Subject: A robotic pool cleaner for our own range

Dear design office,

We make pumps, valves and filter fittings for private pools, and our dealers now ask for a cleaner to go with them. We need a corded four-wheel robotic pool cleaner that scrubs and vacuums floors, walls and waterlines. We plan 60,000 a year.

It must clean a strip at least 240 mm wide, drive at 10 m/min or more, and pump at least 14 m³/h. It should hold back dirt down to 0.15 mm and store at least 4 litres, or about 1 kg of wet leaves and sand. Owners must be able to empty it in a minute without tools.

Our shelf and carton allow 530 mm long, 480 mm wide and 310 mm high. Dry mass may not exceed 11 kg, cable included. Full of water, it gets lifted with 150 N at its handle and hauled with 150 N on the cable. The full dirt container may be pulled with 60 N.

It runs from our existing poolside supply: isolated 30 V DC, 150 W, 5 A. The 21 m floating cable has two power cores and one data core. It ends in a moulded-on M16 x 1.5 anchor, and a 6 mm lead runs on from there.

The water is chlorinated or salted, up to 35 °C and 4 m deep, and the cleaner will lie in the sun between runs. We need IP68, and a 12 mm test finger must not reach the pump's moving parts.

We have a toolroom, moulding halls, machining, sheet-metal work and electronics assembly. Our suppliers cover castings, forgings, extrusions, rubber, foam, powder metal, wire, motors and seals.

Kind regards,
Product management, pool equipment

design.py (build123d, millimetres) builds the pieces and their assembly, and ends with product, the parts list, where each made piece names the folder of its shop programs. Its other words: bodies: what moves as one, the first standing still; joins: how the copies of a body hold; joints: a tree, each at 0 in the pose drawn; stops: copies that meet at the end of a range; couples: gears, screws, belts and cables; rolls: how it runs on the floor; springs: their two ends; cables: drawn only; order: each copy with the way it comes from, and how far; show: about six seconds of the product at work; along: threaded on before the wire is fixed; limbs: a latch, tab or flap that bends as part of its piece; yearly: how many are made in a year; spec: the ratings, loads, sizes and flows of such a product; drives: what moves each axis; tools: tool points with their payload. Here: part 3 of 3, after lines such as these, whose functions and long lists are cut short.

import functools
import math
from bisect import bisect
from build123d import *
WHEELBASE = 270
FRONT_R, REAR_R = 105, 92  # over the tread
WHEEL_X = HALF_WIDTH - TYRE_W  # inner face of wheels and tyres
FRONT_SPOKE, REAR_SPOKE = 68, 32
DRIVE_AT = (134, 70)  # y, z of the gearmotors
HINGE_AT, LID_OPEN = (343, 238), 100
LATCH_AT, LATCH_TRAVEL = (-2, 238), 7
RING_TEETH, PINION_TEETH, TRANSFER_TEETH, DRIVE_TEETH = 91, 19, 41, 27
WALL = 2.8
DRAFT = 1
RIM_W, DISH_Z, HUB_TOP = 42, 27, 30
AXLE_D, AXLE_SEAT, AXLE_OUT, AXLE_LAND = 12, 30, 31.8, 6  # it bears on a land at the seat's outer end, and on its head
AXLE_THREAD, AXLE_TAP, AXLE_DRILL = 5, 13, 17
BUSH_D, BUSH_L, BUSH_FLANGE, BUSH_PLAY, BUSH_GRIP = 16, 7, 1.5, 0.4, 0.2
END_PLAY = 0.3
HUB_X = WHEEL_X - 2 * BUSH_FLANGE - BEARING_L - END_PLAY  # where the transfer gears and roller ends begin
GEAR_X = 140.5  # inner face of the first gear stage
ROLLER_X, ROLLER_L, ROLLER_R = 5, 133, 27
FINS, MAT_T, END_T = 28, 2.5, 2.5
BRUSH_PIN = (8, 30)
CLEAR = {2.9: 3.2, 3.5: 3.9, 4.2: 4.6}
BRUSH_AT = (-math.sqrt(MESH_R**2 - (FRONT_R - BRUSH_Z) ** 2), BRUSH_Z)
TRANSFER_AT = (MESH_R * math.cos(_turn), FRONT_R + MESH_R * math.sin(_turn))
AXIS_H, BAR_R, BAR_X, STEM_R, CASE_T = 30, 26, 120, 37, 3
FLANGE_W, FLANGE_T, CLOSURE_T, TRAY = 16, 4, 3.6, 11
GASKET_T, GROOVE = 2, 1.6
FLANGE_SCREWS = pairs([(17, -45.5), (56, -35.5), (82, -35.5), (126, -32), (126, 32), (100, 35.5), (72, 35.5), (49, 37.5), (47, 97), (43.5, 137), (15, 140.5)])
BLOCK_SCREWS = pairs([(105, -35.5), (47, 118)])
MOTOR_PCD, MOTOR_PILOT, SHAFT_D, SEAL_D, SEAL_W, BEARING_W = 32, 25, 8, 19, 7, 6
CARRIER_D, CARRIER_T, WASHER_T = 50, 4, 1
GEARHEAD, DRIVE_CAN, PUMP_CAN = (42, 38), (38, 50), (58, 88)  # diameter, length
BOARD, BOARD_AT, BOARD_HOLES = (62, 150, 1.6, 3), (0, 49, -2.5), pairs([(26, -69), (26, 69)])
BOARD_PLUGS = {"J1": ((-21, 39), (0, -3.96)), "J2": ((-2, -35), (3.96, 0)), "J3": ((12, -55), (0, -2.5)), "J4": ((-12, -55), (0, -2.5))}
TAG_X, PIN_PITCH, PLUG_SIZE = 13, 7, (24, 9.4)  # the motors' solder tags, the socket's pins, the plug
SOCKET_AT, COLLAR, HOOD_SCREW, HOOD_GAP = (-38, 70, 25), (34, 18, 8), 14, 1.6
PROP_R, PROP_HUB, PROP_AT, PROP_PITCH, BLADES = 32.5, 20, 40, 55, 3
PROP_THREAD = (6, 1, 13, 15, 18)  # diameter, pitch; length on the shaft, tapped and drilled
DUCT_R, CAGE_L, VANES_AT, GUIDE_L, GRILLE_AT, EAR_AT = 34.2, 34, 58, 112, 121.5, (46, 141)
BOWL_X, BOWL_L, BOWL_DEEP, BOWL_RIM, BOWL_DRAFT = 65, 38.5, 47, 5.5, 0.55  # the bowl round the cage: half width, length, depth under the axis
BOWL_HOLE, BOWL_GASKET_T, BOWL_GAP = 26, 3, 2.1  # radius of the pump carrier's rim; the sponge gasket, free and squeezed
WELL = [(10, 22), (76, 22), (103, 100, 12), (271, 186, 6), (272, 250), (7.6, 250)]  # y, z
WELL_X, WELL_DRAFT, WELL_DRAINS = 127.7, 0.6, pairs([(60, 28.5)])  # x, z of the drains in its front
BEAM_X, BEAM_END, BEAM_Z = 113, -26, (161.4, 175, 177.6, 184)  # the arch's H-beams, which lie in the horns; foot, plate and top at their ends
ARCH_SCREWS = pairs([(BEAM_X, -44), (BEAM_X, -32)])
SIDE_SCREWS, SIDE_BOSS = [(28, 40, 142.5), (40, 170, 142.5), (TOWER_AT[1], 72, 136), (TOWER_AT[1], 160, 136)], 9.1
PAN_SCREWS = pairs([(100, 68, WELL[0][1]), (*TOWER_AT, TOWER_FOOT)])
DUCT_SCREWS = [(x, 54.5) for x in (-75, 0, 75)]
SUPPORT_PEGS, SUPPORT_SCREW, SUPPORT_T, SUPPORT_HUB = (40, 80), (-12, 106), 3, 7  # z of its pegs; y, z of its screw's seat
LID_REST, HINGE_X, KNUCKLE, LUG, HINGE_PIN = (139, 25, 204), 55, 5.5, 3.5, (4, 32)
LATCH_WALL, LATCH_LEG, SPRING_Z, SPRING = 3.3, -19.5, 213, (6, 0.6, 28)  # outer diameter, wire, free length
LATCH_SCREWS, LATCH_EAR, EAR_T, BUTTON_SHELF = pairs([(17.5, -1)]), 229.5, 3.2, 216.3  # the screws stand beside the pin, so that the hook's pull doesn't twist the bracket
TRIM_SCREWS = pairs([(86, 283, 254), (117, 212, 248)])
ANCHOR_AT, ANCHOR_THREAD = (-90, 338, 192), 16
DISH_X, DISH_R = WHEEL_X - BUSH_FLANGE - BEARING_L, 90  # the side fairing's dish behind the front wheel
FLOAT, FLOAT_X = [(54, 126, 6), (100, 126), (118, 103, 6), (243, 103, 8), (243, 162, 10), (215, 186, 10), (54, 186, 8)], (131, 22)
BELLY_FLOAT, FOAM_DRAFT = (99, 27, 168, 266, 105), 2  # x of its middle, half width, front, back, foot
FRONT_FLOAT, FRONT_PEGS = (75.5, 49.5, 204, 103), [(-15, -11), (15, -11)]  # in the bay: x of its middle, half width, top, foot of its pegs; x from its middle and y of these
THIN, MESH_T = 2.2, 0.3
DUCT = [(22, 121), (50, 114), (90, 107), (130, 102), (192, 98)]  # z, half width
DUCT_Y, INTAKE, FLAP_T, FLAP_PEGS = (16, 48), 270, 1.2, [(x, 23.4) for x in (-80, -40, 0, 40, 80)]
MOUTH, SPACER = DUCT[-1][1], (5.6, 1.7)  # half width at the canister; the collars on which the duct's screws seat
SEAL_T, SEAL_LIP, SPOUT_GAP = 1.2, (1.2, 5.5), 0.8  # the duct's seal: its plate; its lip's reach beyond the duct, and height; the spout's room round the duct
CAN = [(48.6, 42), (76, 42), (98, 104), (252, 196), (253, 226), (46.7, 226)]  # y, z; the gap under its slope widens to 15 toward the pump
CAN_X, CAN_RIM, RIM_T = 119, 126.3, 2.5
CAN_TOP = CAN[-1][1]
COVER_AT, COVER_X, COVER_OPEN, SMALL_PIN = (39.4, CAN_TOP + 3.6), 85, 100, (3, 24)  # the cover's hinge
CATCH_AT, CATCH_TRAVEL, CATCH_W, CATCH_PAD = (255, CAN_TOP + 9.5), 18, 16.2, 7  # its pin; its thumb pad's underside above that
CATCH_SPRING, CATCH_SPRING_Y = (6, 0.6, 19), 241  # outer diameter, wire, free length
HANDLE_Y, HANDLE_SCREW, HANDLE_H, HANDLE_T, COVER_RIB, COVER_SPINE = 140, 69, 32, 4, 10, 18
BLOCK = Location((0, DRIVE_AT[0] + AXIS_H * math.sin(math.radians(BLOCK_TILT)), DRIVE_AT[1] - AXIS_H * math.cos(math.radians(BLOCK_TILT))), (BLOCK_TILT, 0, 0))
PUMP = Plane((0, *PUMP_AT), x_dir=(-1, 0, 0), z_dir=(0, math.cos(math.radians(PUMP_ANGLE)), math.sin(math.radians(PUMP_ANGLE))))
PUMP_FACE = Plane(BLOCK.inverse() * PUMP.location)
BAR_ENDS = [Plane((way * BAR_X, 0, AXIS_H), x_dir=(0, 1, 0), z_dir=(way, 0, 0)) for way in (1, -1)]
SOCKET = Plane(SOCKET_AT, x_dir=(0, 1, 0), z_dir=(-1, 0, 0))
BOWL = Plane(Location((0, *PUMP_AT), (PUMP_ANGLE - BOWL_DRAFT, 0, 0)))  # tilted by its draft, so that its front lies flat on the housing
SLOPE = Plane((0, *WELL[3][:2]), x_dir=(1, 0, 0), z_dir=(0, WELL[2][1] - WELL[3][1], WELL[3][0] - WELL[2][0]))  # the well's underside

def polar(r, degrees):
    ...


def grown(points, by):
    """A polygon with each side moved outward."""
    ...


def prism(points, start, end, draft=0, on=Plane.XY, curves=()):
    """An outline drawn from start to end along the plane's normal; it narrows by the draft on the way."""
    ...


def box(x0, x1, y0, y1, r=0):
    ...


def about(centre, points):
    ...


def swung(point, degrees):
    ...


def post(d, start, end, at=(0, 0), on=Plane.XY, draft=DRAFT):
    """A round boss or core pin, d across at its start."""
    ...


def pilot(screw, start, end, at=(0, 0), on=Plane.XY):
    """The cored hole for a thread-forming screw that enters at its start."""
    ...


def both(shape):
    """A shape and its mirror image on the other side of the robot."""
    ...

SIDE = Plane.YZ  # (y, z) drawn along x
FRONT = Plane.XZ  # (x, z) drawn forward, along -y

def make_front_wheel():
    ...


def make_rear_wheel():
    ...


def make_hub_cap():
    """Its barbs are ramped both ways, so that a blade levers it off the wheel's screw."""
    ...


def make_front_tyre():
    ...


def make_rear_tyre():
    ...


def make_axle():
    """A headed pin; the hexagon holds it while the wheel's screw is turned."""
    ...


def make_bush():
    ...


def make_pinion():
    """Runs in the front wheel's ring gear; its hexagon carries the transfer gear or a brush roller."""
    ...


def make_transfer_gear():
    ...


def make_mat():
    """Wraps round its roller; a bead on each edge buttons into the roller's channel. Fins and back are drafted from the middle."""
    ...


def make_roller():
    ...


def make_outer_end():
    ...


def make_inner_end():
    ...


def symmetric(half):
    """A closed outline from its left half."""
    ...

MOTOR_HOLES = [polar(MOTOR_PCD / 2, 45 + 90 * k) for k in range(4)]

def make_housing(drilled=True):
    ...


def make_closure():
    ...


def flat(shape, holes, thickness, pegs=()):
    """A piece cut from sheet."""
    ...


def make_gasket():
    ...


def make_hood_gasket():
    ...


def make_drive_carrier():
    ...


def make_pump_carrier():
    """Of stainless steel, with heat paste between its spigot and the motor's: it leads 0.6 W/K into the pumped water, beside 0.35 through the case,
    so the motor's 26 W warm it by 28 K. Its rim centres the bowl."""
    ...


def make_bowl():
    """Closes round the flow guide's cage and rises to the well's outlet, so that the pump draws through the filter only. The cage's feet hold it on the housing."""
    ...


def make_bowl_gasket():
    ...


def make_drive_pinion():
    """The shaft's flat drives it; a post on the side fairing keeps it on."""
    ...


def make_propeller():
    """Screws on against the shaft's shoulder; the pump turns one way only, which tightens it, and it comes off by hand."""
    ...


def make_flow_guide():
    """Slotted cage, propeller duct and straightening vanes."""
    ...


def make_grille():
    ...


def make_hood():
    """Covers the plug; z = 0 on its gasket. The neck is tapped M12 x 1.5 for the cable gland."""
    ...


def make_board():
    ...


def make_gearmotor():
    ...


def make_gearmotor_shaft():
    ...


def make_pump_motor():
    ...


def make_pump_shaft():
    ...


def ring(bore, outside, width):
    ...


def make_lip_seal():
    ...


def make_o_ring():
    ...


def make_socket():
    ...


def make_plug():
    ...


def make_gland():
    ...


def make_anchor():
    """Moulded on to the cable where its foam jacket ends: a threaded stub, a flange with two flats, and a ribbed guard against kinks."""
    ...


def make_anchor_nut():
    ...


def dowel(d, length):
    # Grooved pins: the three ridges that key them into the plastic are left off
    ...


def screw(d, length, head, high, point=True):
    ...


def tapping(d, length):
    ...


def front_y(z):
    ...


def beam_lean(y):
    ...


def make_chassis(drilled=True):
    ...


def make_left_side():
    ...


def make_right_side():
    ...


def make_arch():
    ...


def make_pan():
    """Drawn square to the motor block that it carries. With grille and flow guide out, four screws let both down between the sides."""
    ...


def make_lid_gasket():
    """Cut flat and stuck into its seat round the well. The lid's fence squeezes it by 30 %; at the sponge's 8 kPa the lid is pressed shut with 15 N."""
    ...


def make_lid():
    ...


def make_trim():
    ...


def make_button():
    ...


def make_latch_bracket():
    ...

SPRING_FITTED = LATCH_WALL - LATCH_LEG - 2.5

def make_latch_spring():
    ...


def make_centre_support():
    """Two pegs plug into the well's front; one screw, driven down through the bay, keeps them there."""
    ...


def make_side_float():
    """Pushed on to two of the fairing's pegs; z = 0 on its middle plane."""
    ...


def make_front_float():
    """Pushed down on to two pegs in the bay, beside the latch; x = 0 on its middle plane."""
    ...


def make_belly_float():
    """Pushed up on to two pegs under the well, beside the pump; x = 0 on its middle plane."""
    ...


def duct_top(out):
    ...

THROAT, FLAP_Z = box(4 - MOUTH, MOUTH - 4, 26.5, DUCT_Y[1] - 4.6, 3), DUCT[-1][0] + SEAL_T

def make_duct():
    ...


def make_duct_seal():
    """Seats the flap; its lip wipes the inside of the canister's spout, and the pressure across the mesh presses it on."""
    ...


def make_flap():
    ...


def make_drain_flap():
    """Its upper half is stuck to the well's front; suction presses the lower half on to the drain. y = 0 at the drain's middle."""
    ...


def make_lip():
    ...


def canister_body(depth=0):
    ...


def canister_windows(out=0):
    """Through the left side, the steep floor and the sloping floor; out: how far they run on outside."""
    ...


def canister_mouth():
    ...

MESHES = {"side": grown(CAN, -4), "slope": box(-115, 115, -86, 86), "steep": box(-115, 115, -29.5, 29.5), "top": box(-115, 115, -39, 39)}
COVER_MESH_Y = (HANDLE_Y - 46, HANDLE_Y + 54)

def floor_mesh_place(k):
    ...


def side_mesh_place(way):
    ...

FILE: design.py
def canister_meshes():
    places = [("side", side_mesh_place(1)), ("side", side_mesh_place(-1)), ("slope", floor_mesh_place(2)), ("steep", floor_mesh_place(1))]
    return [place * prism(MESHES[kind], 0, MESH_T) for kind, place in places]


def cover_meshes():
    return [Pos(0, y, CAN_TOP) * prism(MESHES["top"], 0, MESH_T) for y in COVER_MESH_Y]


def cover_pin_hole(d, out=0):
    return post(d, COVER_X - SMALL_PIN[1] / 2 - 1, COVER_X + SMALL_PIN[1] / 2 + 1 + out, COVER_AT, SIDE, 0)


COVER_LUGS, COVER_FRONT = [(COVER_X - 12, COVER_X - 6.3), (COVER_X + 6.3, COVER_X + 12)], COVER_AT[0] + 1.2  # from x to x; the plate's edge


def make_canister():
    """The spout on its front slips over the duct and turns the water in."""
    front, rear, under, foot = CAN[5][0], CAN[4][0], CAN_TOP - RIM_T, DUCT[-1][0] - 6
    room = [(x, y + 0.1 * (y > 30), r) for x, y, r in duct_top(SPOUT_GAP + 0.1)]
    spout = prism(symmetric([(MOUTH + 3.5, 14.3, 8.8), (MOUTH + 3.5, front + 1.5)]), CAN_TOP, foot, 0.55).cut(prism(room, foot, under, 0.6), prism(grown(room, 0.9), foot, foot + 3, 18))
    lug = about(COVER_AT, [(3.4, -5), (3.3, 3.3, 3.2), (-3.3, 3.3, 3.2), (-3.4, -5)])
    with BuildPart() as canister:
        add([canister_body(), prism(box(-CAN_RIM, CAN_RIM, front - 4, rear + 4, 4), under, CAN_TOP), spout, *both(prism(box(30, 46, rear, 268.2, 4), under, CAN_TOP))])
        add([canister_body(THIN), prism(box(-140, 140, 0, 300), CAN_TOP, 260), canister_mouth()], mode=Mode.SUBTRACT)
        add([s for span in COVER_LUGS for s in both(prism(lug, *span, on=SIDE))])
        side, *others = canister_windows()
        add([s for w in (*side, cover_pin_hole(SMALL_PIN[0] - 0.06)) for s in both(w)] + [w for group in others for w in group], mode=Mode.SUBTRACT)
        add(canister_meshes(), mode=Mode.SUBTRACT)
    return canister.part


def make_cover():
    """Hinged on the canister's spout; carries the handle and the catch."""
    top, rear, cheek_x = CAN_TOP + THIN, CAN[4][0] + 4, CATCH_W / 2 + 0.3
    ribs = [*[box(x - 1, x + 1, 51, 251) for x in (-116, 116)], *[box(-117, 117, y - 1, y + 1) for y in (52, HANDLE_Y + 13)],
            *[box(way * (cheek_x + 1), way * 117, 249, 251) for way in (1, -1)]]
    heel = swung((-4, CAN_TOP - COVER_AT[1]), -COVER_OPEN)  # meets the spout when the cover is open
    knuckle = about(COVER_AT, [(8, -3.3), (-3.3, -3.3, 3.2), (-3.3, 0.2), heel, (-1.5, heel[1]), (2.5, 3.3), (8, -1.5)])
    cheek = about(CATCH_AT, [(-9, CAN_TOP - CATCH_AT[1] + 1), (1.9, CAN_TOP - CATCH_AT[1] + 1), (1.9, CAN_TOP - CATCH_AT[1]), (4.4, CAN_TOP - CATCH_AT[1]), (4.2, 4.2, 4), (-6, 4.2, 4)])
    with BuildPart() as cover:
        add(prism(box(-CAN_RIM, CAN_RIM, COVER_FRONT, rear, 4), CAN_TOP, top))
        add([s for x0, x1 in COVER_LUGS for s in both(prism(box(x0 - 0.3, x1 + 0.3, 30, COVER_AT[0] + 3.9), CAN_TOP, top))], mode=Mode.SUBTRACT)
        add([prism(rib, top, top + COVER_RIB, DRAFT) for rib in ribs] + [post(CATCH_SPRING[0] - 1.5, top, top + 3, (0, CATCH_SPRING_Y), draft=5)])
        add(both(prism(box(36.9, 39.1, 50.5, 251.5), top, top + COVER_SPINE, 0.6)))  # these carry the load from the catch to the handle
        add(both(prism(knuckle, COVER_LUGS[0][1] + 0.3, COVER_LUGS[1][0] - 0.3, on=SIDE)) + both(prism(cheek, 0, 20, on=SIDE) & prism(box(cheek_x, cheek_x + 3.2, 230, 270), CAN_TOP, 250, 0.55)))
        add([post(CLEAR[3.5], CAN_TOP - 1, top + 1, (x, HANDLE_Y), draft=0) for x in (HANDLE_SCREW, -HANDLE_SCREW)] + both(cover_pin_hole(SMALL_PIN[0] + 0.25)) + [post(SMALL_PIN[0] - 0.06, -13, 13, CATCH_AT, SIDE, 0)]
            + [prism(box(x, x + 70, y - 35, y + 35, 4), CAN_TOP - 1, top + 1) for x in (-111, -35, 41) for y in COVER_MESH_Y] + cover_meshes(), mode=Mode.SUBTRACT)
    return cover.part


def handle_arch(depth=0):
    return prism(grown(symmetric([(62, -4), (48, HANDLE_H, 16)]), -depth), -20, 20, on=FRONT)


def make_handle():
    with BuildPart() as handle:
        add(handle_arch() & prism(box(-70, 70, -9, 9), 0, 40, 1.5))
        add(handle_arch(HANDLE_T), mode=Mode.SUBTRACT)
        add([*both(prism(box(59, HANDLE_SCREW + 6, -8, 8, 1), 0, 2.6, DRAFT)), *both(post(7.4, 1, 12.5, (HANDLE_SCREW, 0)))])
        add(both(pilot(3.5, -1, 13, (HANDLE_SCREW, 0))), mode=Mode.SUBTRACT)
    return handle.part


def make_catch():
    """A rocker, pinned to the cover. A thumb on its pad swings the hook out from under the canister's rim; the hook lies under the pin, so the load doesn't open it."""
    edge, hook, plate = CAN[4][0] + 4 - CATCH_AT[0], CAN_TOP - RIM_T - CATCH_AT[1] - 0.3, CAN_TOP + THIN - CATCH_AT[1]
    stop = swung((-23, plate), -CATCH_TRAVEL)  # meets the cover when the pad is down
    side = [(edge, -3.7), (edge, hook), (-1.2, hook), (-1.2, hook - 1.4), (edge + 1.2, hook - 6.5), (edge + 3, hook - 6.5), (edge + 3, 2, 3), (-2, CATCH_PAD + 2.6, 4),
            (stop[0], CATCH_PAD + 2.6, 2), stop, (stop[0] + 2.4, stop[1]), (stop[0] + 2.4, CATCH_PAD, 1), (-3.3, CATCH_PAD, 1.5), (-0.2, 3.7, 0.8), (-3.7, 3.7, 1.4), (-3.7, -3.7, 3)]
    seat = CATCH_AT[1] + CATCH_PAD
    with BuildPart() as catch:
        add([prism(about(CATCH_AT, side), 0, way * CATCH_W / 2, 0.55, SIDE) for way in (1, -1)])
        add(post(CATCH_SPRING[0] - 1.5, seat + 0.5, seat - 3, (0, CATCH_SPRING_Y), draft=8))
        add(post(SMALL_PIN[0] + 0.25, -10, 10, CATCH_AT, SIDE, 0), mode=Mode.SUBTRACT)
    return catch.part


CATCH_FITTED = CATCH_AT[1] + CATCH_PAD - CAN_TOP - THIN


def make_catch_spring():
    return ring(CATCH_SPRING[0] - 2 * CATCH_SPRING[1], CATCH_SPRING[0], CATCH_FITTED)


def make_side_mesh():
    return flat(MESHES["side"], [], MESH_T)


def make_slope_mesh():
    return flat(MESHES["slope"], [], MESH_T)


def make_steep_mesh():
    return flat(MESHES["steep"], [], MESH_T)


def make_top_mesh():
    return flat(MESHES["top"], [], MESH_T)


# ================================================================ places
SIDES = {"left": 1, "right": -1}
HOME = Location()


def on_side(way, x, at, angle=0):
    """On an axis across the robot, z outboard, x at an angle from rearward toward up."""
    return Plane((way * x, *at), x_dir=(0, *polar(1, angle)), z_dir=(way, 0, 0)).location


def facing(point, way):
    return Plane(point, z_dir=way).location


def bearing_of(a, b):
    return math.degrees(math.atan2(b[1] - a[1], b[0] - a[0]))


AXLES = [(0, FRONT_R), (WHEELBASE, REAR_R)]
PINIONS_AT = [TRANSFER_AT, BRUSH_AT]
# Each gear stands so that its teeth are in mesh.
PHASES = [(a := bearing_of(AXLES[0], at)) + (FRONT_SPOKE - a) * RING_TEETH / PINION_TEETH + 360 * k / PINION_TEETH for at, k in zip(PINIONS_AT, (0, 6))]
DRIVE_PHASE = (_a := bearing_of(TRANSFER_AT, DRIVE_AT)) + 180 + 180 / DRIVE_TEETH - (PHASES[0] - _a) * TRANSFER_TEETH / DRIVE_TEETH
WHEELS = [on_side(way, WHEEL_X, at, spoke) for at, spoke in zip(AXLES, (FRONT_SPOKE, REAR_SPOKE)) for way in SIDES.values()]
PINIONS = [on_side(way, WHEEL_X, at, phase) for at, phase in zip(PINIONS_AT, PHASES) for way in SIDES.values()]
ROLLERS = [on_side(way, ROLLER_X, BRUSH_AT, (PHASES[1] + 30) % 60 - 30) for way in SIDES.values()]
OUTPUTS = [on_side(way, BAR_X, DRIVE_AT, DRIVE_PHASE) for way in SIDES.values()]
MOTOR_FACES = [BLOCK * face.location for face in (*BAR_ENDS, PUMP_FACE)]
PLUG = BLOCK * SOCKET.location
HOOD = PLUG * Pos(0, 0, COLLAR[2] + HOOD_GAP)
BOWL_SEAT = SLOPE.location * Pos(0, SLOPE.to_local_coords(BOWL.from_local_coords((0, BOWL_L / 2, 42))).Y, -BOWL_GAP)
DRAIN_FLAPS = [Plane((x, front_y(z), z), x_dir=(1, 0, 0), z_dir=(0, WELL[0][1] - WELL[-1][1], WELL[-1][0] - WELL[0][0])).location for x, z in WELL_DRAINS]
FLIP = Rot(180, 0, 0)


def up(z):
    return Pos(0, 0, z)


if __name__ == "__main__":
    wheel_cap, axle, bush, pinion, mat, roller, outer_end, inner_end = make_hub_cap(), make_axle(), make_bush(), make_pinion(), make_mat(), make_roller(), make_outer_end(), make_inner_end()
    front_wheel, rear_wheel, front_tyre, rear_tyre, transfer_gear, drive_pinion = make_front_wheel(), make_rear_wheel(), make_front_tyre(), make_rear_tyre(), make_transfer_gear(), make_drive_pinion()
    gearmotor, gearmotor_shaft, drive_carrier, lip_seal, o_ring = make_gearmotor(), make_gearmotor_shaft(), make_drive_carrier(), make_lip_seal(), make_o_ring()
    foam, belly_float, side_mesh, top_mesh, small_pin = make_side_float(), make_belly_float(), make_side_mesh(), make_top_mesh(), dowel(*SMALL_PIN)
    front_float, drain_flap = make_front_float(), make_drain_flap()
    wheel_screw, motor_screw, hinge_pin = screw(AXLE_THREAD, 12, 9.5, 2.75, False), screw(3, 12, 5.6, 2.4, False), dowel(*HINGE_PIN)
    wheel_washer, seal_washer, inner_ring, outer_ring = ring(5.3, 15, 1.2), ring(3.6, 7.5, WASHER_T), ring(SHAFT_D, 11.5, BEARING_W), ring(11.6, SEAL_D, BEARING_W)
    ways = SIDES.values()
    assembly = Compound(children=[
        HOME * make_chassis(),  # Chassis-1
        HOME * make_left_side(),  # Left side-1
        HOME * make_right_side(),  # Right side-1
        *[facing((way * (x + WALL), y, z), (way, 0, 0)) * tapping(4.2, 16) for way in ways for y, z, x in SIDE_SCREWS],  # Side screw
        *[SIDE.offset(way * (FLOAT_X[0] + FLOAT_X[1] / 2)).location * foam for way in ways],  # Side float
        *[Pos(way * BELLY_FLOAT[0], 0, 0) * belly_float for way in ways],  # Belly float
        HOME * make_lid_gasket(),  # Lid gasket-1
        *[Pos(way * FRONT_FLOAT[0], 0, 0) * front_float for way in ways],  # Front float
        *[place * drain_flap for place in DRAIN_FLAPS],  # Drain flap
        HOME * make_arch(),  # Arch-1
        *[Pos(x, y, BEAM_Z[2] + beam_lean(y - 4)) * tapping(4.2, 16) for x, y in ARCH_SCREWS],  # Arch screw
        BLOCK * make_pan(),  # Pan-1
        *[facing((x, y, z - 2.4), (0, 0, -1)) * tapping(4.2, 16) for x, y, z in PAN_SCREWS],  # Pan screw
        HOME * make_lid(),  # Lid-1
        *[on_side(way, HINGE_X - HINGE_PIN[1] / 2, HINGE_AT) * hinge_pin for way in ways],  # Hinge pin
        HOME * make_trim(),  # Trim-1
        *[facing((x, y, z - THIN), (0, 0, -1)) * tapping(2.9, 9.5) for x, y, z in TRIM_SCREWS],  # Trim screw
        HOME * make_button(),  # Button-1
        HOME * make_latch_bracket(),  # Latch bracket-1
        on_side(1, -SMALL_PIN[1] / 2, LATCH_AT) * small_pin,  # Latch pin-1
        facing((0, LATCH_WALL, SPRING_Z), (0, -1, 0)) * make_latch_spring(),  # Latch spring-1
        *[facing((*at, LATCH_EAR - EAR_T), (0, 0, -1)) * tapping(3.5, 16) for at in LATCH_SCREWS],  # Latch screw
        *[place * front_wheel for place in WHEELS[:2]],  # Front wheel
        *[place * rear_wheel for place in WHEELS[2:]],  # Rear wheel
        *[place * front_tyre for place in WHEELS[:2]],  # Front tyre
        *[place * rear_tyre for place in WHEELS[2:]],  # Rear tyre
        *[place * wheel_cap for place in WHEELS],  # Hub cap
        *[place * seat * bush for place in WHEELS for seat in (up(END_PLAY + BUSH_FLANGE) * FLIP, up(HUB_TOP))],  # Wheel bush
        *[on_side(way, WHEEL_X, at) * axle for at in AXLES for way in ways],  # Axle
        *[place * up(AXLE_OUT) * wheel_washer for place in WHEELS],  # Wheel washer
        *[place * up(AXLE_OUT + 1.2) * wheel_screw for place in WHEELS],  # Wheel screw
        *[place * pinion for place in PINIONS],  # Pinion
        *[place * seat * bush for place in PINIONS for seat in (up(DISH_X - WHEEL_X) * FLIP, up(-BUSH_FLANGE))],  # Pinion bush
        *[place * up(HUB_X - WHEEL_X + 1.8) * tapping(3.5, 19) for place in PINIONS],  # Pinion screw
        *[place * up(HUB_X - WHEEL_X) * transfer_gear for place in PINIONS[:2]],  # Transfer gear
        *[place * roller for place in ROLLERS],  # Roller
        *[place * Rot(0, 0, 180 / FINS) * mat for place in ROLLERS],  # Mat
        *[place * up(ROLLER_L) * outer_end for place in ROLLERS],  # Outer end
        *[place * FLIP * inner_end for place in ROLLERS],  # Inner end
        HOME * make_centre_support(),  # Centre support-1
        on_side(1, -BRUSH_PIN[1] / 2, BRUSH_AT) * dowel(*BRUSH_PIN),  # Brush pin-1
        Pos(0, SUPPORT_SCREW[0], SUPPORT_SCREW[1] + WALL) * tapping(3.5, 13),  # Support screw-1
        BLOCK * make_housing(),  # Housing-1
        BLOCK * make_closure(),  # Closure-1
        BLOCK * up(-GROOVE) * make_gasket(),  # Gasket-1
        *[BLOCK * Pos(*at, FLANGE_T) * tapping(2.9, 13) for at in FLANGE_SCREWS],  # Flange screw
        *[BLOCK * Pos(*at, FLANGE_T) * tapping(3.5, 19) for at in BLOCK_SCREWS],  # Block screw
        BLOCK * Pos(*BOARD_AT) * make_board(),  # Board-1
        *[BLOCK * Pos(*BOARD_AT) * Pos(*at, BOARD[2]) * tapping(2.9, 9.5) for at in BOARD_HOLES],  # Board screw
        *[face * up(-CASE_T) * gearmotor for face in MOTOR_FACES[:2]],  # Gearmotor
        *[place * up(-CASE_T) * gearmotor_shaft for place in OUTPUTS],  # Gearmotor shaft
        *[face * drive_carrier for face in MOTOR_FACES[:2]],  # Drive carrier
        *[place * up(1.5) * outer_ring for place in OUTPUTS],  # Bearing outer ring
        *[place * up(1.5) * inner_ring for place in OUTPUTS],  # Bearing inner ring
        *[place * up(GEAR_X - BAR_X) * drive_pinion for place in OUTPUTS],  # Drive pinion
        MOTOR_FACES[2] * up(-CASE_T) * make_pump_motor(),  # Pump motor-1
        MOTOR_FACES[2] * up(-CASE_T) * make_pump_shaft(),  # Pump shaft-1
        MOTOR_FACES[2] * make_pump_carrier(),  # Pump carrier-1
        *[face * up(1.5 + z) * lip_seal for face, z in zip(MOTOR_FACES, (BEARING_W, BEARING_W, 0))],  # Lip seal
        *[face * up(0.57) * o_ring for face in MOTOR_FACES],  # Carrier O-ring
        *[face * Pos(*at, CARRIER_T) * seal_washer for face in MOTOR_FACES for at in MOTOR_HOLES],  # Sealing washer
        *[face * Pos(*at, CARRIER_T + WASHER_T) * motor_screw for face in MOTOR_FACES for at in MOTOR_HOLES],  # Motor screw
        BOWL.location * make_bowl(),  # Pump bowl-1

        BOWL_SEAT * make_bowl_gasket(),  # Bowl gasket-1
        PUMP.location * make_propeller(),  # Propeller-1
        PUMP.location * make_flow_guide(),  # Flow guide-1
        PUMP.location * make_grille(),  # Grille-1
        PUMP.location * Pos(0, EAR_AT[0], EAR_AT[1] + 2.4) * tapping(3.5, 13),  # Grille screw-1
        PLUG * make_socket(),  # Socket-1
        PLUG * make_plug(),  # Plug-1
        PLUG * up(COLLAR[2] + (HOOD_GAP - GASKET_T) / 2) * make_hood_gasket(),  # Hood gasket-1
        HOOD * make_hood(),  # Hood-1
        *[HOOD * Pos(0, y, 3) * tapping(2.9, 9.5) for y in (HOOD_SCREW, -HOOD_SCREW)],  # Hood screw
        HOOD * up(35) * make_gland(),  # Cable gland-1
        Pos(*ANCHOR_AT) * make_anchor(),  # Cable anchor-1
        Pos(*ANCHOR_AT) * up(-WALL - 8) * make_anchor_nut(),  # Anchor nut-1
        HOME * make_duct(),  # Duct-1
        HOME * make_duct_seal(),  # Duct seal-1
        up(FLAP_Z) * make_flap(),  # Flap-1
        HOME * make_lip(),  # Inlet lip-1
        *[facing((*at, DUCT[0][0] - 2.5 - SPACER[1]), (0, 0, -1)) * tapping(3.5, 16) for at in DUCT_SCREWS],  # Duct screw
        HOME * make_canister(),  # Canister-1
        *[side_mesh_place(way) * side_mesh for way in ways],  # Side mesh
        floor_mesh_place(2) * make_slope_mesh(),  # Slope mesh-1
        floor_mesh_place(1) * make_steep_mesh(),  # Steep mesh-1
        HOME * make_cover(),  # Canister cover-1
        *[Pos(0, y, CAN_TOP) * top_mesh for y in COVER_MESH_Y],  # Top mesh
        *[on_side(way, COVER_X - SMALL_PIN[1] / 2, COVER_AT) * small_pin for way in ways],  # Cover pin
        Pos(0, HANDLE_Y, CAN_TOP + THIN) * make_handle(),  # Handle-1
        *[facing((way * HANDLE_SCREW, HANDLE_Y, CAN_TOP), (0, 0, -1)) * tapping(3.5, 13) for way in ways],  # Handle screw
        HOME * make_catch(),  # Catch-1
        on_side(1, -SMALL_PIN[1] / 2, CATCH_AT) * small_pin,  # Catch pin-1
        Pos(0, CATCH_SPRING_Y, CAN_TOP + THIN) * make_catch_spring(),  # Catch spring-1
    ])


# ================================================================ product
BLUE, BLACK, SILVER, WHITE, YELLOW = "#14569e plastic", "#1c1c1e plastic", "#d9dfe4 plastic", "#f0efe8 plastic", "#f2d313 plastic"
POM, FILLED, EPDM = "acetal (POM)", "PBT-GF30", "rubber EPDM"  # grades that take up little water
MADE = {
    "Chassis": ("ASA", BLUE), "Left side": ("ASA", BLUE), "Right side": ("ASA", BLUE), "Arch": ("ASA", BLUE), "Lid": ("ASA", BLUE), "Trim": ("ASA", "#b4b6ba plastic"),
    "Pan": ("ABS", BLACK), "Button": (POM, YELLOW), "Latch bracket": ("ASA", BLUE),
    **{name: ("stainless steel 304", "stainless steel") for name in ("Latch spring", "Catch spring")},
    "Side float": ("foam", "white foam"), "Belly float": ("foam", "white foam"), "Front float": ("foam", "white foam"),  # closed-cell EPP, 40 g a litre
    "Lid gasket": ("foam", "black foam"), "Bowl gasket": ("foam", "black foam"),  # soft EPDM sponge, self-adhesive
    "Front wheel": ("ASA", SILVER), "Rear wheel": ("ASA", SILVER), "Hub cap": ("ASA", SILVER), "Front tyre": (EPDM, "#2b2a2a rubber"), "Rear tyre": (EPDM, "#2b2a2a rubber"),
    "Axle": ("stainless steel 316", "stainless steel"), "Pinion": (POM, WHITE), "Transfer gear": (POM, WHITE), "Drive pinion": (POM, WHITE),
    "Roller": ("ABS", BLACK), "Mat": ("TPE", "#c3c7c9 plastic"), "Outer end": (POM, BLACK), "Inner end": (POM, BLACK), "Centre support": ("ASA", BLUE),
    "Housing": (FILLED, BLACK), "Closure": (FILLED, BLACK), "Gasket": ("rubber NBR", "black rubber"), "Board": ("FR4", "#1d6b3a plastic"), "Drive carrier": (FILLED, "#9a7b4a plastic"),
    "Pump carrier": ("stainless steel 316", "stainless steel"), "Pump bowl": ("ABS", BLACK), "Propeller": ("PA6-GF30", BLACK), "Flow guide": ("ABS", "#9b9da0 plastic"), "Grille": ("ABS", BLACK), "Hood": (FILLED, BLACK),
    "Hood gasket": (EPDM, "black rubber"), "Duct": ("ABS", WHITE), "Duct seal": (EPDM, "black rubber"), "Flap": (EPDM, "black rubber"), "Drain flap": (EPDM, "black rubber"), "Inlet lip": ("TPE", "black rubber"), "Canister": ("PP", WHITE),
    "Canister cover": ("PP", WHITE), "Handle": ("PP", "#55585c plastic"), "Catch": (POM, YELLOW),
    **{f"{kind.title()} mesh": ("fabric", "#9cc8e0 fabric") for kind in MESHES},  # woven polyester, 100 micron
}
SCREWS = {"Side screw": "4.2x16", "Arch screw": "4.2x16", "Pan screw": "4.2x16", "Trim screw": "2.9x9.5", "Latch screw": "3.5x16", "Pinion screw": "3.5x19", "Support screw": "3.5x13",
          "Flange screw": "2.9x13", "Block screw": "3.5x19", "Board screw": "2.9x9.5", "Grille screw": "3.5x13", "Hood screw": "2.9x9.5", "Duct screw": "3.5x16", "Handle screw": "3.5x13"}
A4 = {"material": "stainless steel 316", "finish": "stainless steel"}
GEARMOTOR = "brushed DC motor 30 V 12 W with 42 mm planetary gearhead 27:1, 140 rpm, 0.5 N m, 8 mm stainless shaft"
PUMP_MOTOR = "brushed DC motor 58 mm, 30 V 100 W, 2800 rpm, 0.25 N m, thermal cut-out 110 C, two ball bearings, 8 mm stainless shaft with M6 end"
MOTOR_THREADS = [{"male": False, "d": 3, "pitch": 0.5, "from": [*at, 0], "to": [*at, -7]} for at in MOTOR_HOLES]
BOUGHT = {
    **{name: {"bought": f"TAPPING {size}", **A4} for name, size in SCREWS.items()},
    # These two come with a locking patch on the thread, which is not drawn
    "Wheel screw": {"bought": "ISO7380 M5x12", **A4}, "Motor screw": {"bought": "ISO7045 M3x12", **A4},
    "Wheel washer": {"bought": "large washer ISO 7093, 5.3 x 15 x 1.2", **A4},
    "Sealing washer": {"bought": "bonded seal M3 with NBR lip, 3.6 x 7.5 x 1", **A4},
    "Hinge pin": {"bought": "grooved pin ISO 8745, 4 x 32", **A4}, "Brush pin": {"bought": "centre-grooved pin ISO 8742, 8 x 30", **A4},
    **{name: {"bought": "grooved pin ISO 8745, 3 x 24", **A4} for name in ("Latch pin", "Cover pin", "Catch pin")},
    "Bearing outer ring": {"bought": "BEARING 698"}, "Bearing inner ring": {"bought": "BEARING 698"},
    "Lip seal": {"bought": "twin-lip shaft seal 8 x 19 x 7", "material": "rubber NBR", "finish": "black rubber", "grams": 2},
    "Carrier O-ring": {"bought": "ORING 42x1.5", "material": "rubber NBR"},
    "Gearmotor": {"bought": GEARMOTOR, "material": "mild steel S235", "finish": "zinc steel", "grams": 520, "threads": MOTOR_THREADS}, "Gearmotor shaft": {"bought": GEARMOTOR, **A4, "grams": 20},
    "Pump motor": {"bought": PUMP_MOTOR, "material": "mild steel S235", "finish": "zinc steel", "grams": 930, "threads": MOTOR_THREADS}, "Pump shaft": {"bought": PUMP_MOTOR, **A4, "grams": 20},
    "Socket": {"bought": "sealed three-pin socket 30 V 10 A", "material": "PA6", "finish": BLACK, "grams": 6}, "Plug": {"bought": "three-pin plug 30 V 10 A", "material": "PA6", "finish": BLACK, "grams": 6},
    # The gland's own sealing ring is not drawn
    "Cable gland": {"bought": "GLAND M12", "material": "PA6", "finish": BLACK}, "Anchor nut": {"bought": "ISO4035 M16x1.5", "material": "PA6", "finish": BLACK},
    "Cable anchor": {"bought": "end of the floating cable, with moulded-on M16 strain relief for 300 N and bend guard", "material": "PA6", "finish": BLACK, "grams": 12,
                     "threads": [{"male": True, "d": ANCHOR_THREAD, "pitch": 1.5, "from": [0, 0, 0], "to": [0, 0, -14]}]},
}
PIECES = {name: {"folder": name.lower().replace(" ", "_"), "material": material, "finish": finish} for name, (material, finish) in MADE.items()}
PIECES |= {name: {"folder": "bush", "material": "HDPE", "finish": WHITE} for name in ("Wheel bush", "Pinion bush")} | BOUGHT
PIECES["Axle"]["threads"] = [{"male": False, "d": AXLE_THREAD, "pitch": 0.8, "from": [0, 0, AXLE_OUT], "to": [0, 0, AXLE_OUT - AXLE_TAP]}]
for name, male, start, length in (("Pump shaft", True, PROP_HUB + CASE_T, PROP_THREAD[2]), ("Propeller", False, PROP_HUB, PROP_THREAD[3])):
    PIECES[name]["threads"] = [{"male": male, "d": PROP_THREAD[0], "pitch": PROP_THREAD[1], "from": [0, 0, start], "to": [0, 0, start + length]}]
PIECES["Hood"]["threads"] = [{"male": False, "d": 12, "pitch": 1.5, "from": [0, 0, 35], "to": [0, 0, 24]}]


def copies(name, *numbers):
    return [f"{name}-{n}" for n in numbers]


def every(name, count):
    return copies(name, *range(1, count + 1))


def put(names, way=None, travel=40, path=None):
    step = {"put": [names] if isinstance(names, str) else names}
    if path:
        return step | {"path": [list(Vector(p)) for p in path]}
    return step | ({"from": list(Vector(way)), "travel": travel} if way is not None else {})


def group(name, *steps):
    return {"group": name, "steps": list(steps)}


def hinge(name, at, axis=(1, 0, 0), on="frame", moves=None, **more):
    return {"name": name, "type": "hinge", "on": on, "moves": moves or name, "at": list(at), "axis": list(axis), **more}


UP, DOWN, AHEAD = Vector(0, 0, 1), Vector(0, 0, -1), Vector(0, -1, 0)
RISE, JET = Plane(BLOCK).z_dir, PUMP.z_dir
LID_COPIES = ["Lid-1", "Trim-1", *every("Trim screw", 4), "Latch bracket-1", "Latch pin-1", "Latch spring-1", *every("Latch screw", 2)]
MESH_COPIES = [*every("Side mesh", 2), "Slope mesh-1", "Steep mesh-1"]
BODIES = {"frame": ["Chassis-1"], "lid": LID_COPIES, "latch": ["Button-1"], "propeller": ["Propeller-1", "Pump shaft-1"],
          "canister": ["Canister-1", *MESH_COPIES, *every("Cover pin", 2)], "catch": ["Catch-1"],
          "cover": ["Canister cover-1", *every("Top mesh", 2), "Handle-1", *every("Handle screw", 2), "Catch pin-1", "Catch spring-1"]}
LID_UP = {"latch": LATCH_TRAVEL, "lid": LID_OPEN}
JOINTS = [hinge("propeller", PUMP.origin, JET), hinge("lid", (0, *HINGE_AT), (-1, 0, 0), range=[0, LID_OPEN], after={"latch": LATCH_TRAVEL}),
          hinge("latch", (0, *LATCH_AT), on="lid", range=[0, LATCH_TRAVEL]),
          {"name": "canister", "type": "slide", "on": "frame", "moves": "canister", "at": [0, HANDLE_Y, CAN_TOP], "axis": [0, 0, 1], "range": [0, 200], "comes_out": True, "holds_by": "hand", "after": LID_UP},
          hinge("cover", (0, *COVER_AT), on="canister", range=[0, COVER_OPEN], after={**LID_UP, "canister": 200, "catch": CATCH_TRAVEL}),
          hinge("catch", (0, *CATCH_AT), on="cover", range=[0, CATCH_TRAVEL], after=LID_UP)]
# The bearings' seats are drawn at their nominal sizes, for k5 and H7
JOINS = [["Latch pin-1", "Latch bracket-1", "press"], ["Brush pin-1", "Centre support-1", "press"], ["Lip seal-3", "Pump carrier-1", "press"],
         ["Socket-1", "Housing-1", "glue"], ["Plug-1", "Socket-1", "press"], ["Flap-1", "Duct-1", "snap"], ["Duct seal-1", "Duct-1", "glue"],
         ["Lid gasket-1", "Chassis-1", "glue"], ["Bowl gasket-1", "Pump bowl-1", "glue"], ["Catch pin-1", "Canister cover-1", "press"],
         *[[mesh, "Canister-1", "overmould"] for mesh in MESH_COPIES], *[[mesh, "Canister cover-1", "overmould"] for mesh in every("Top mesh", 2)]]
COUPLES, DRIVES, MOTOR_STEPS, BRUSH_STEPS, SIDE_STEPS, WHEEL_STEPS = [], [], [], [], [], []
WHEEL_RATIO = RING_TEETH / PINION_TEETH * TRANSFER_TEETH / DRIVE_TEETH  # 7.3 gearmotor turns to one of the wheel


def carrier_steps(n, carrier, out):
    held = range(4 * n - 3, 4 * n + 1)
    return [put(f"Carrier O-ring-{n}", out), put(carrier, out, 45), put(copies("Sealing washer", *held), out), put(copies("Motor screw", *held), out)]


for n, (side, way) in enumerate(SIDES.items(), 1):
    out, fairing = Vector(way, 0, 0), f"{side.title()} side-1"
    BODIES |= {f"{side} drive": [f"{piece}-{n}" for piece in ("Gearmotor shaft", "Bearing inner ring", "Drive pinion")],
               f"{side} transfer": [f"{piece}-{n}" for piece in ("Transfer gear", "Pinion", "Pinion screw")],
               f"{side} brush": [f"{piece}-{n}" for piece in ("Roller", "Mat", "Outer end", "Inner end")] + [f"Pinion-{n + 2}", f"Pinion screw-{n + 2}"]}
    JOINTS += [hinge(f"{side} {name}", (way * x, *at)) for name, x, at in (("drive", GEAR_X, DRIVE_AT), ("transfer", DISH_X, TRANSFER_AT), ("brush", DISH_X, BRUSH_AT))]
    COUPLES += [{"follows": f"{side} transfer", "drive": f"{side} front wheel", "ratio": RING_TEETH / PINION_TEETH, "between": [f"Pinion-{n}", f"Front wheel-{n}"]},
                {"follows": f"{side} drive", "drive": f"{side} transfer", "ratio": -TRANSFER_TEETH / DRIVE_TEETH, "between": [f"Drive pinion-{n}", f"Transfer gear-{n}"]},
                {"follows": f"{side} brush", "drive": f"{side} front wheel", "ratio": RING_TEETH / PINION_TEETH, "between": [f"Pinion-{n + 2}", f"Front wheel-{n}"]}]
    # 0.5 N m and 140 rpm at the gearmotor, 80% through two wet stages; the driver's 1 A allows a peak of 1 N m.
    DRIVES.append({"joint": f"{side} front wheel", "by": [f"Gearmotor-{n}", f"Gearmotor shaft-{n}"], "rated": 2.9, "peak": 5.8, "speed": round(140 * 6 / WHEEL_RATIO), "brake": False})
    bushes = [4 * k + 2 * n - 1 + i for k in (0, 1) for i in (0, 1)]  # inner and outer, of the first axis and of the second
    JOINS += [[f"{a}-{n}", f"{b}-{n}", "press"] for a, b in (("Drive pinion", "Gearmotor shaft"), ("Bearing inner ring", "Gearmotor shaft"), ("Bearing outer ring", "Drive carrier"),
                                                             ("Lip seal", "Drive carrier"), ("Mat", "Roller"), ("Outer end", "Roller"), ("Inner end", "Roller"))]
    JOINS += [[f"Hinge pin-{n}", "Chassis-1", "press"], [f"Belly float-{n}", "Chassis-1", "press"], [f"Front float-{n}", "Chassis-1", "press"], [f"Drain flap-{n}", "Chassis-1", "glue"], [f"Cover pin-{n}", "Canister-1", "press"], [f"Side float-{n}", fairing, "press"],
              *[[pin, fairing, "press"] for pin in copies("Axle", n, n + 2)], *[[bush, fairing, "press"] for bush in copies("Pinion bush", *bushes)]]
    # With the carrier screwed on, a sleeve on both rings presses the bearing down to its shoulder; the seal goes in last.
    MOTOR_STEPS += [put([f"Gearmotor-{n}", f"Gearmotor shaft-{n}"], path=[out * -34, RISE * -70]), *carrier_steps(n, f"Drive carrier-{n}", out),
                    put([f"Bearing outer ring-{n}", f"Bearing inner ring-{n}"], out), put(f"Lip seal-{n}", out)]
    BRUSH_STEPS += [group(f"{side} roller", put(f"Roller-{n}"), put(f"Mat-{n}", out, 140), put(f"Outer end-{n}", out), put(f"Inner end-{n}", -out)), put(f"@{side} roller", out, 170)]
    SIDE_STEPS += [group(f"{side} side", put(fairing), put(copies("Pinion bush", *bushes[::2]), -out), put(copies("Pinion bush", *bushes[1::2]), out), put(copies("Axle", n, n + 2), -out, 75),
                         put(f"Side float-{n}", -out), put(f"Transfer gear-{n}", -out), put(f"Pinion-{n}", out), put(f"Pinion screw-{n}", out)),
                   put(f"@{side} side", out, 90), put(copies("Side screw", *range(4 * n - 3, 4 * n + 1)), out, 45), put(f"Pinion-{n + 2}", out), put(f"Pinion screw-{n + 2}", out)]
    for k, end in enumerate(("front", "rear")):
        name, m, rim, tread = f"{side} {end} wheel", n + 2 * k, f"{end.title()} wheel-{n}", f"{end.title()} tyre-{n}"
        inner, outer = copies("Wheel bush", *bushes[2 * k:2 * k + 2])
        BODIES[name] = [rim, tread, f"Hub cap-{m}", inner, outer]
        JOINTS.append(hinge(name, (way * WHEEL_X, *AXLES[k])))
        JOINS += [[tread, rim, "press"], [inner, rim, "press"], [outer, rim, "press"], [f"Hub cap-{m}", rim, "snap"]]
        WHEEL_STEPS += [group(name, put(rim), put(inner, -out), put(outer, out), put(tread, out, 50)), put(f"@{name}", out, 50),
                        put(f"Wheel washer-{m}", out), put(f"Wheel screw-{m}", out), put(f"Hub cap-{m}", out)]

SOCKET_OUT = Vector(-1, 0, 0)
ORDER = [
    # The anchor's short lead goes in from outside with bare contacts, which are pushed into the plug once it is through gland and hood.
    put("Chassis-1"), put("Cable anchor-1", UP, 70), put("Anchor nut-1", DOWN), put(every("Belly float", 2), DOWN, 60), put("Lid gasket-1", UP), put(every("Drain flap", 2), AHEAD),
    group("support", put("Centre support-1"), put("Brush pin-1", (1, 0, 0))), put("@support", AHEAD, 60), put("Support screw-1", UP, 110), put(every("Front float", 2), UP, 110),
    group("motor block", put("Housing-1"), put("Socket-1", SOCKET_OUT), put(["Pump motor-1", "Pump shaft-1"], path=[JET * -40, RISE * -120]),
          group("pump carrier", put("Pump carrier-1"), put("Lip seal-3", JET)), *carrier_steps(3, "@pump carrier", JET), *MOTOR_STEPS,
          group("closure", put("Closure-1"), put("Gasket-1", RISE), put("Board-1", RISE), put(every("Board screw", 4), RISE)), put("@closure", -RISE),
          put(every("Flange screw", len(FLANGE_SCREWS)), RISE, 80), put("Drive pinion-1", (1, 0, 0)), put("Drive pinion-2", (-1, 0, 0)),
          put("Plug-1", SOCKET_OUT), put("Hood gasket-1", SOCKET_OUT), put("Hood-1", SOCKET_OUT), put(every("Hood screw", 2), SOCKET_OUT, 60), put("Cable gland-1", SOCKET_OUT)),
    group("belly", put("Pan-1"), put("@motor block", RISE, 200), put(every("Block screw", 4), RISE, 100),
          group("bowl", put("Pump bowl-1"), put("Bowl gasket-1", SLOPE.z_dir)), put("@bowl", JET, 45), put("Propeller-1", JET)),
    # The pan's screws go in after the sides, whose keys place the motor block.
    put("@belly", DOWN, 200), *BRUSH_STEPS, *SIDE_STEPS, put(every("Pan screw", 4), DOWN),
    put("Arch-1", AHEAD, 90), put(every("Arch screw", 4), UP),
    group("inlet", put("Duct-1"), put("Duct seal-1", UP), put("Flap-1", UP)), put("@inlet", DOWN, 200), put("Inlet lip-1", DOWN), put(every("Duct screw", 3), DOWN),
    *WHEEL_STEPS, put("Flow guide-1", JET, 150), put("Grille-1", JET), put("Grille screw-1", JET),
    # The mesh panels come moulded into their frames.
    group("filter", put("Canister-1"), *[put(mesh, UP, 200) for mesh in MESH_COPIES],
          group("cover", put("Canister cover-1"), put(every("Top mesh", 2), DOWN), put("Handle-1", UP), put(every("Handle screw", 2), DOWN)), put("@cover", UP),
          put("Cover pin-1", (1, 0, 0)), put("Cover pin-2", (-1, 0, 0)), put("Catch spring-1", UP), put("Catch-1", path=[(0, 3.5, 0), UP * 40]), put("Catch pin-1", (1, 0, 0))),
    put("@filter", UP, 210),
    group("latch", put("Latch bracket-1"), put("Latch spring-1", AHEAD), put("Button-1", AHEAD), put("Latch pin-1", (1, 0, 0))),
    group("lid", put("Lid-1"), put("Trim-1", UP), put(every("Trim screw", 4), DOWN), put("@latch", DOWN, 70), put(every("Latch screw", 2), DOWN, 80)),
    # The hook's lead-in pushes the button back as the lid comes down.
    put("@lid", UP, 100), put("Hinge pin-1", (1, 0, 0), 20), put("Hinge pin-2", (-1, 0, 0), 20),
]


def wire(d, colour, *points):
    """Through (place, point, heading) each."""
    return {"d": d, "finish": f"{colour} plastic", "through": [["frame", list((place * Pos(at)).position), list(Plane(place).from_local_coords(to) - place.position)] for place, at, to in points]}


def board_pin(plug, k, high):
    (x, y), (dx, dy) = BOARD_PLUGS[plug]
    return BLOCK * Pos(*BOARD_AT), (x + k * dx, y + k * dy, BOARD[2] + high), (0, 0, -1)


def motor_tag(n, side):
    length = (GEARHEAD[1] + DRIVE_CAN[1], GEARHEAD[1] + DRIVE_CAN[1], PUMP_CAN[1])[n]
    return MOTOR_FACES[n], (side * TAG_X, 0, -CASE_T - length - 5), (0, 0, -1)


# Electrics. The control box at the poolside is left out; it gives isolated, short-circuit-proof 30 V, and its start/stop key cuts all drives.
# +30V: from the box, 5 A, by the three-core floating cable (30 V, ground, data), plug and socket to J1, through the 7 A fuse F1.
#   When the robot is pushed and its motors feed the rail, D1 holds it under 43 V until the controller wakes and brakes them; every part on it bears 50 V or more.
# +5V: step-down converter U1 (60 V), 20 mA, for the pump's gate driver U7.  +3V3: U2, 10 mA, for the controller U3 and the tilt sensor U6, both on the board.
# Pump motor: 3.3 A, switch Q1 (60 V, 100 A) with the shunt R1, J2, two 0.75 mm2 leads.
# Left and right gearmotor: 0.4 A, limited to 1 A, bridges U4 and U5 with the shunts R2 and R3, J3 and J4, two 0.34 mm2 leads each.
# Floating cable: a 6 mm lead (2 x 1 mm2 and 0.25 mm2) in a foam jacket of 10 mm, 71 g a metre for 79 of water. The jacket ends in the anchor, and
# the lead runs on to the plug with a loop that lets the belly down by 200. The 21 m outside the anchor are not drawn
CABLES = [
    wire(6, "grey", (Pos(*ANCHOR_AT), (0, 0, 42), (0, 0, -1)), (Pos(*ANCHOR_AT), (0, 0, -16), (0, 0, -1)), (HOME, (-80, 332, 112), (0.3, -0.1, -1)), (HOME, (-25, 330, 76), (1, 0, -0.1)),
         (HOME, (5, 309, 72), (0, -1, 0)), (HOME, (-25, 288, 70), (-1, 0, 0)), (HOME, (-80, 266, 74), (-0.85, -0.5, 0)), (HOME, (-129, 229, 76), (0, -1, -0.1)),
         (HOOD, (0, 0, 58), (0, 0, -1)), (PLUG, (0, 0, 22), (0, 0, -1))),
    *[wire(2.1, colour, (PLUG, ((1 - k) * PIN_PITCH, 0, -9), (0, 0, -1)), board_pin("J1", k, 9)) for k, colour in enumerate(("red", "black", "orange"))],
    *[wire(2.1, colour, motor_tag(2, side), board_pin("J2", k, 9)) for k, (side, colour) in enumerate(((1, "red"), (-1, "black")))],
    *[wire(1.4, colour, motor_tag(n, side), board_pin(plug, k, 6)) for n, plug in enumerate(("J3", "J4")) for k, (side, colour) in enumerate(((1, "red"), (-1, "black")))],
]

product = {
    "name": "Four-wheel robotic pool cleaner",
    "yearly": 60000,
    "pieces": PIECES,
    "bodies": BODIES,
    "joins": JOINS,
    "joints": JOINTS,
    "stops": [{"joint": "lid", "at": angle, "between": ["Lid-1", "Chassis-1"]} for angle in (0, LID_OPEN)]
    + [{"joint": "latch", "at": angle, "between": ["Button-1", "Latch bracket-1"]} for angle in (0, LATCH_TRAVEL)]
    + [{"joint": "cover", "at": angle, "between": ["Canister cover-1", "Canister-1"]} for angle in (0, COVER_OPEN)]
    + [{"joint": "catch", "at": angle, "between": ["Catch-1", "Canister cover-1"]} for angle in (0, CATCH_TRAVEL)]
    + [{"joint": "canister", "at": 0, "between": ["Canister-1", "Chassis-1"]}],
    "couples": COUPLES,
    "limbs": [{"name": "flap", "of": "Flap-1", "box": [[-MOUTH, 26, -1], [MOUTH, DUCT_Y[1], FLAP_T + 1]], "at": [0, 26, FLAP_Z + FLAP_T / 2], "axis": [1, 0, 0], "range": [0, 70]}],
    "drives": [*DRIVES, {"joint": "propeller", "by": ["Pump motor-1", "Pump shaft-1"], "rated": 0.25, "peak": 0.33, "speed": 2800 * 6, "brake": False}],
    "rolls": {"along": [0, -1, 0], "wheels": [[f"{side} {end} wheel", f"{end.title()} tyre-{n}"] for n, side in enumerate(SIDES, 1) for end in ("front", "rear")]},
    "springs": [{"copy": "Latch spring-1", "from": ["lid", [0, LATCH_WALL, SPRING_Z]], "to": ["latch", [0, LATCH_WALL - SPRING_FITTED, SPRING_Z]]},
                {"copy": "Catch spring-1", "from": ["cover", [0, CATCH_SPRING_Y, CAN_TOP + THIN]], "to": ["catch", [0, CATCH_SPRING_Y, CATCH_AT[1] + CATCH_PAD]]}],
    "tools": [{"on": "Canister-1", "at": [0, HANDLE_Y, 160], "payload_kg": 1}],
    "cables": CABLES,
    "order": ORDER,
    "show": [{"move": {"flap": 70}, "seconds": 0.2}, {"move": {"roll": 300, "propeller": 2160}, "seconds": 2, "steady": True}, {"move": {"flap": 0}, "seconds": 0.2},
             {"move": {"latch": LATCH_TRAVEL}, "seconds": 0.3}, {"move": {"lid": LID_OPEN}, "seconds": 0.8}, {"move": {"canister": 200}, "seconds": 0.7},
             {"move": {"catch": CATCH_TRAVEL}, "seconds": 0.2}, {"move": {"cover": COVER_OPEN}, "seconds": 0.6}, {"move": {"cover": 0}, "seconds": 0.5}, {"move": {"catch": 0}, "seconds": 0.2},
             {"move": {"canister": 0}, "seconds": 0.6}, {"move": {"lid": 0}, "seconds": 0.7}, {"move": {"latch": 0}, "seconds": 0.2}],
    "spec": {"size": [480, 430, 270], "grams": 9500, "volts": 30, "watts": 150, "ip": 68,
             "loads": [{"on": "Arch-1", "newtons": 150, "way": [0, -1, 0], "at": [0, -80, 170]}, {"on": "Handle-1", "newtons": 60, "way": [0, 0, 1]},
                       {"on": "Cable anchor-1", "newtons": 150, "way": [0, 0, 1]}],  # each lifted full of water
             "flows": [{"of": "water", "bar": 0.1, "in": [0, 30, 16], "out": list(PUMP.from_local_coords((0, 20, GUIDE_L - 8))), "open": {"flap": 70}, "bore": 12}]},
}
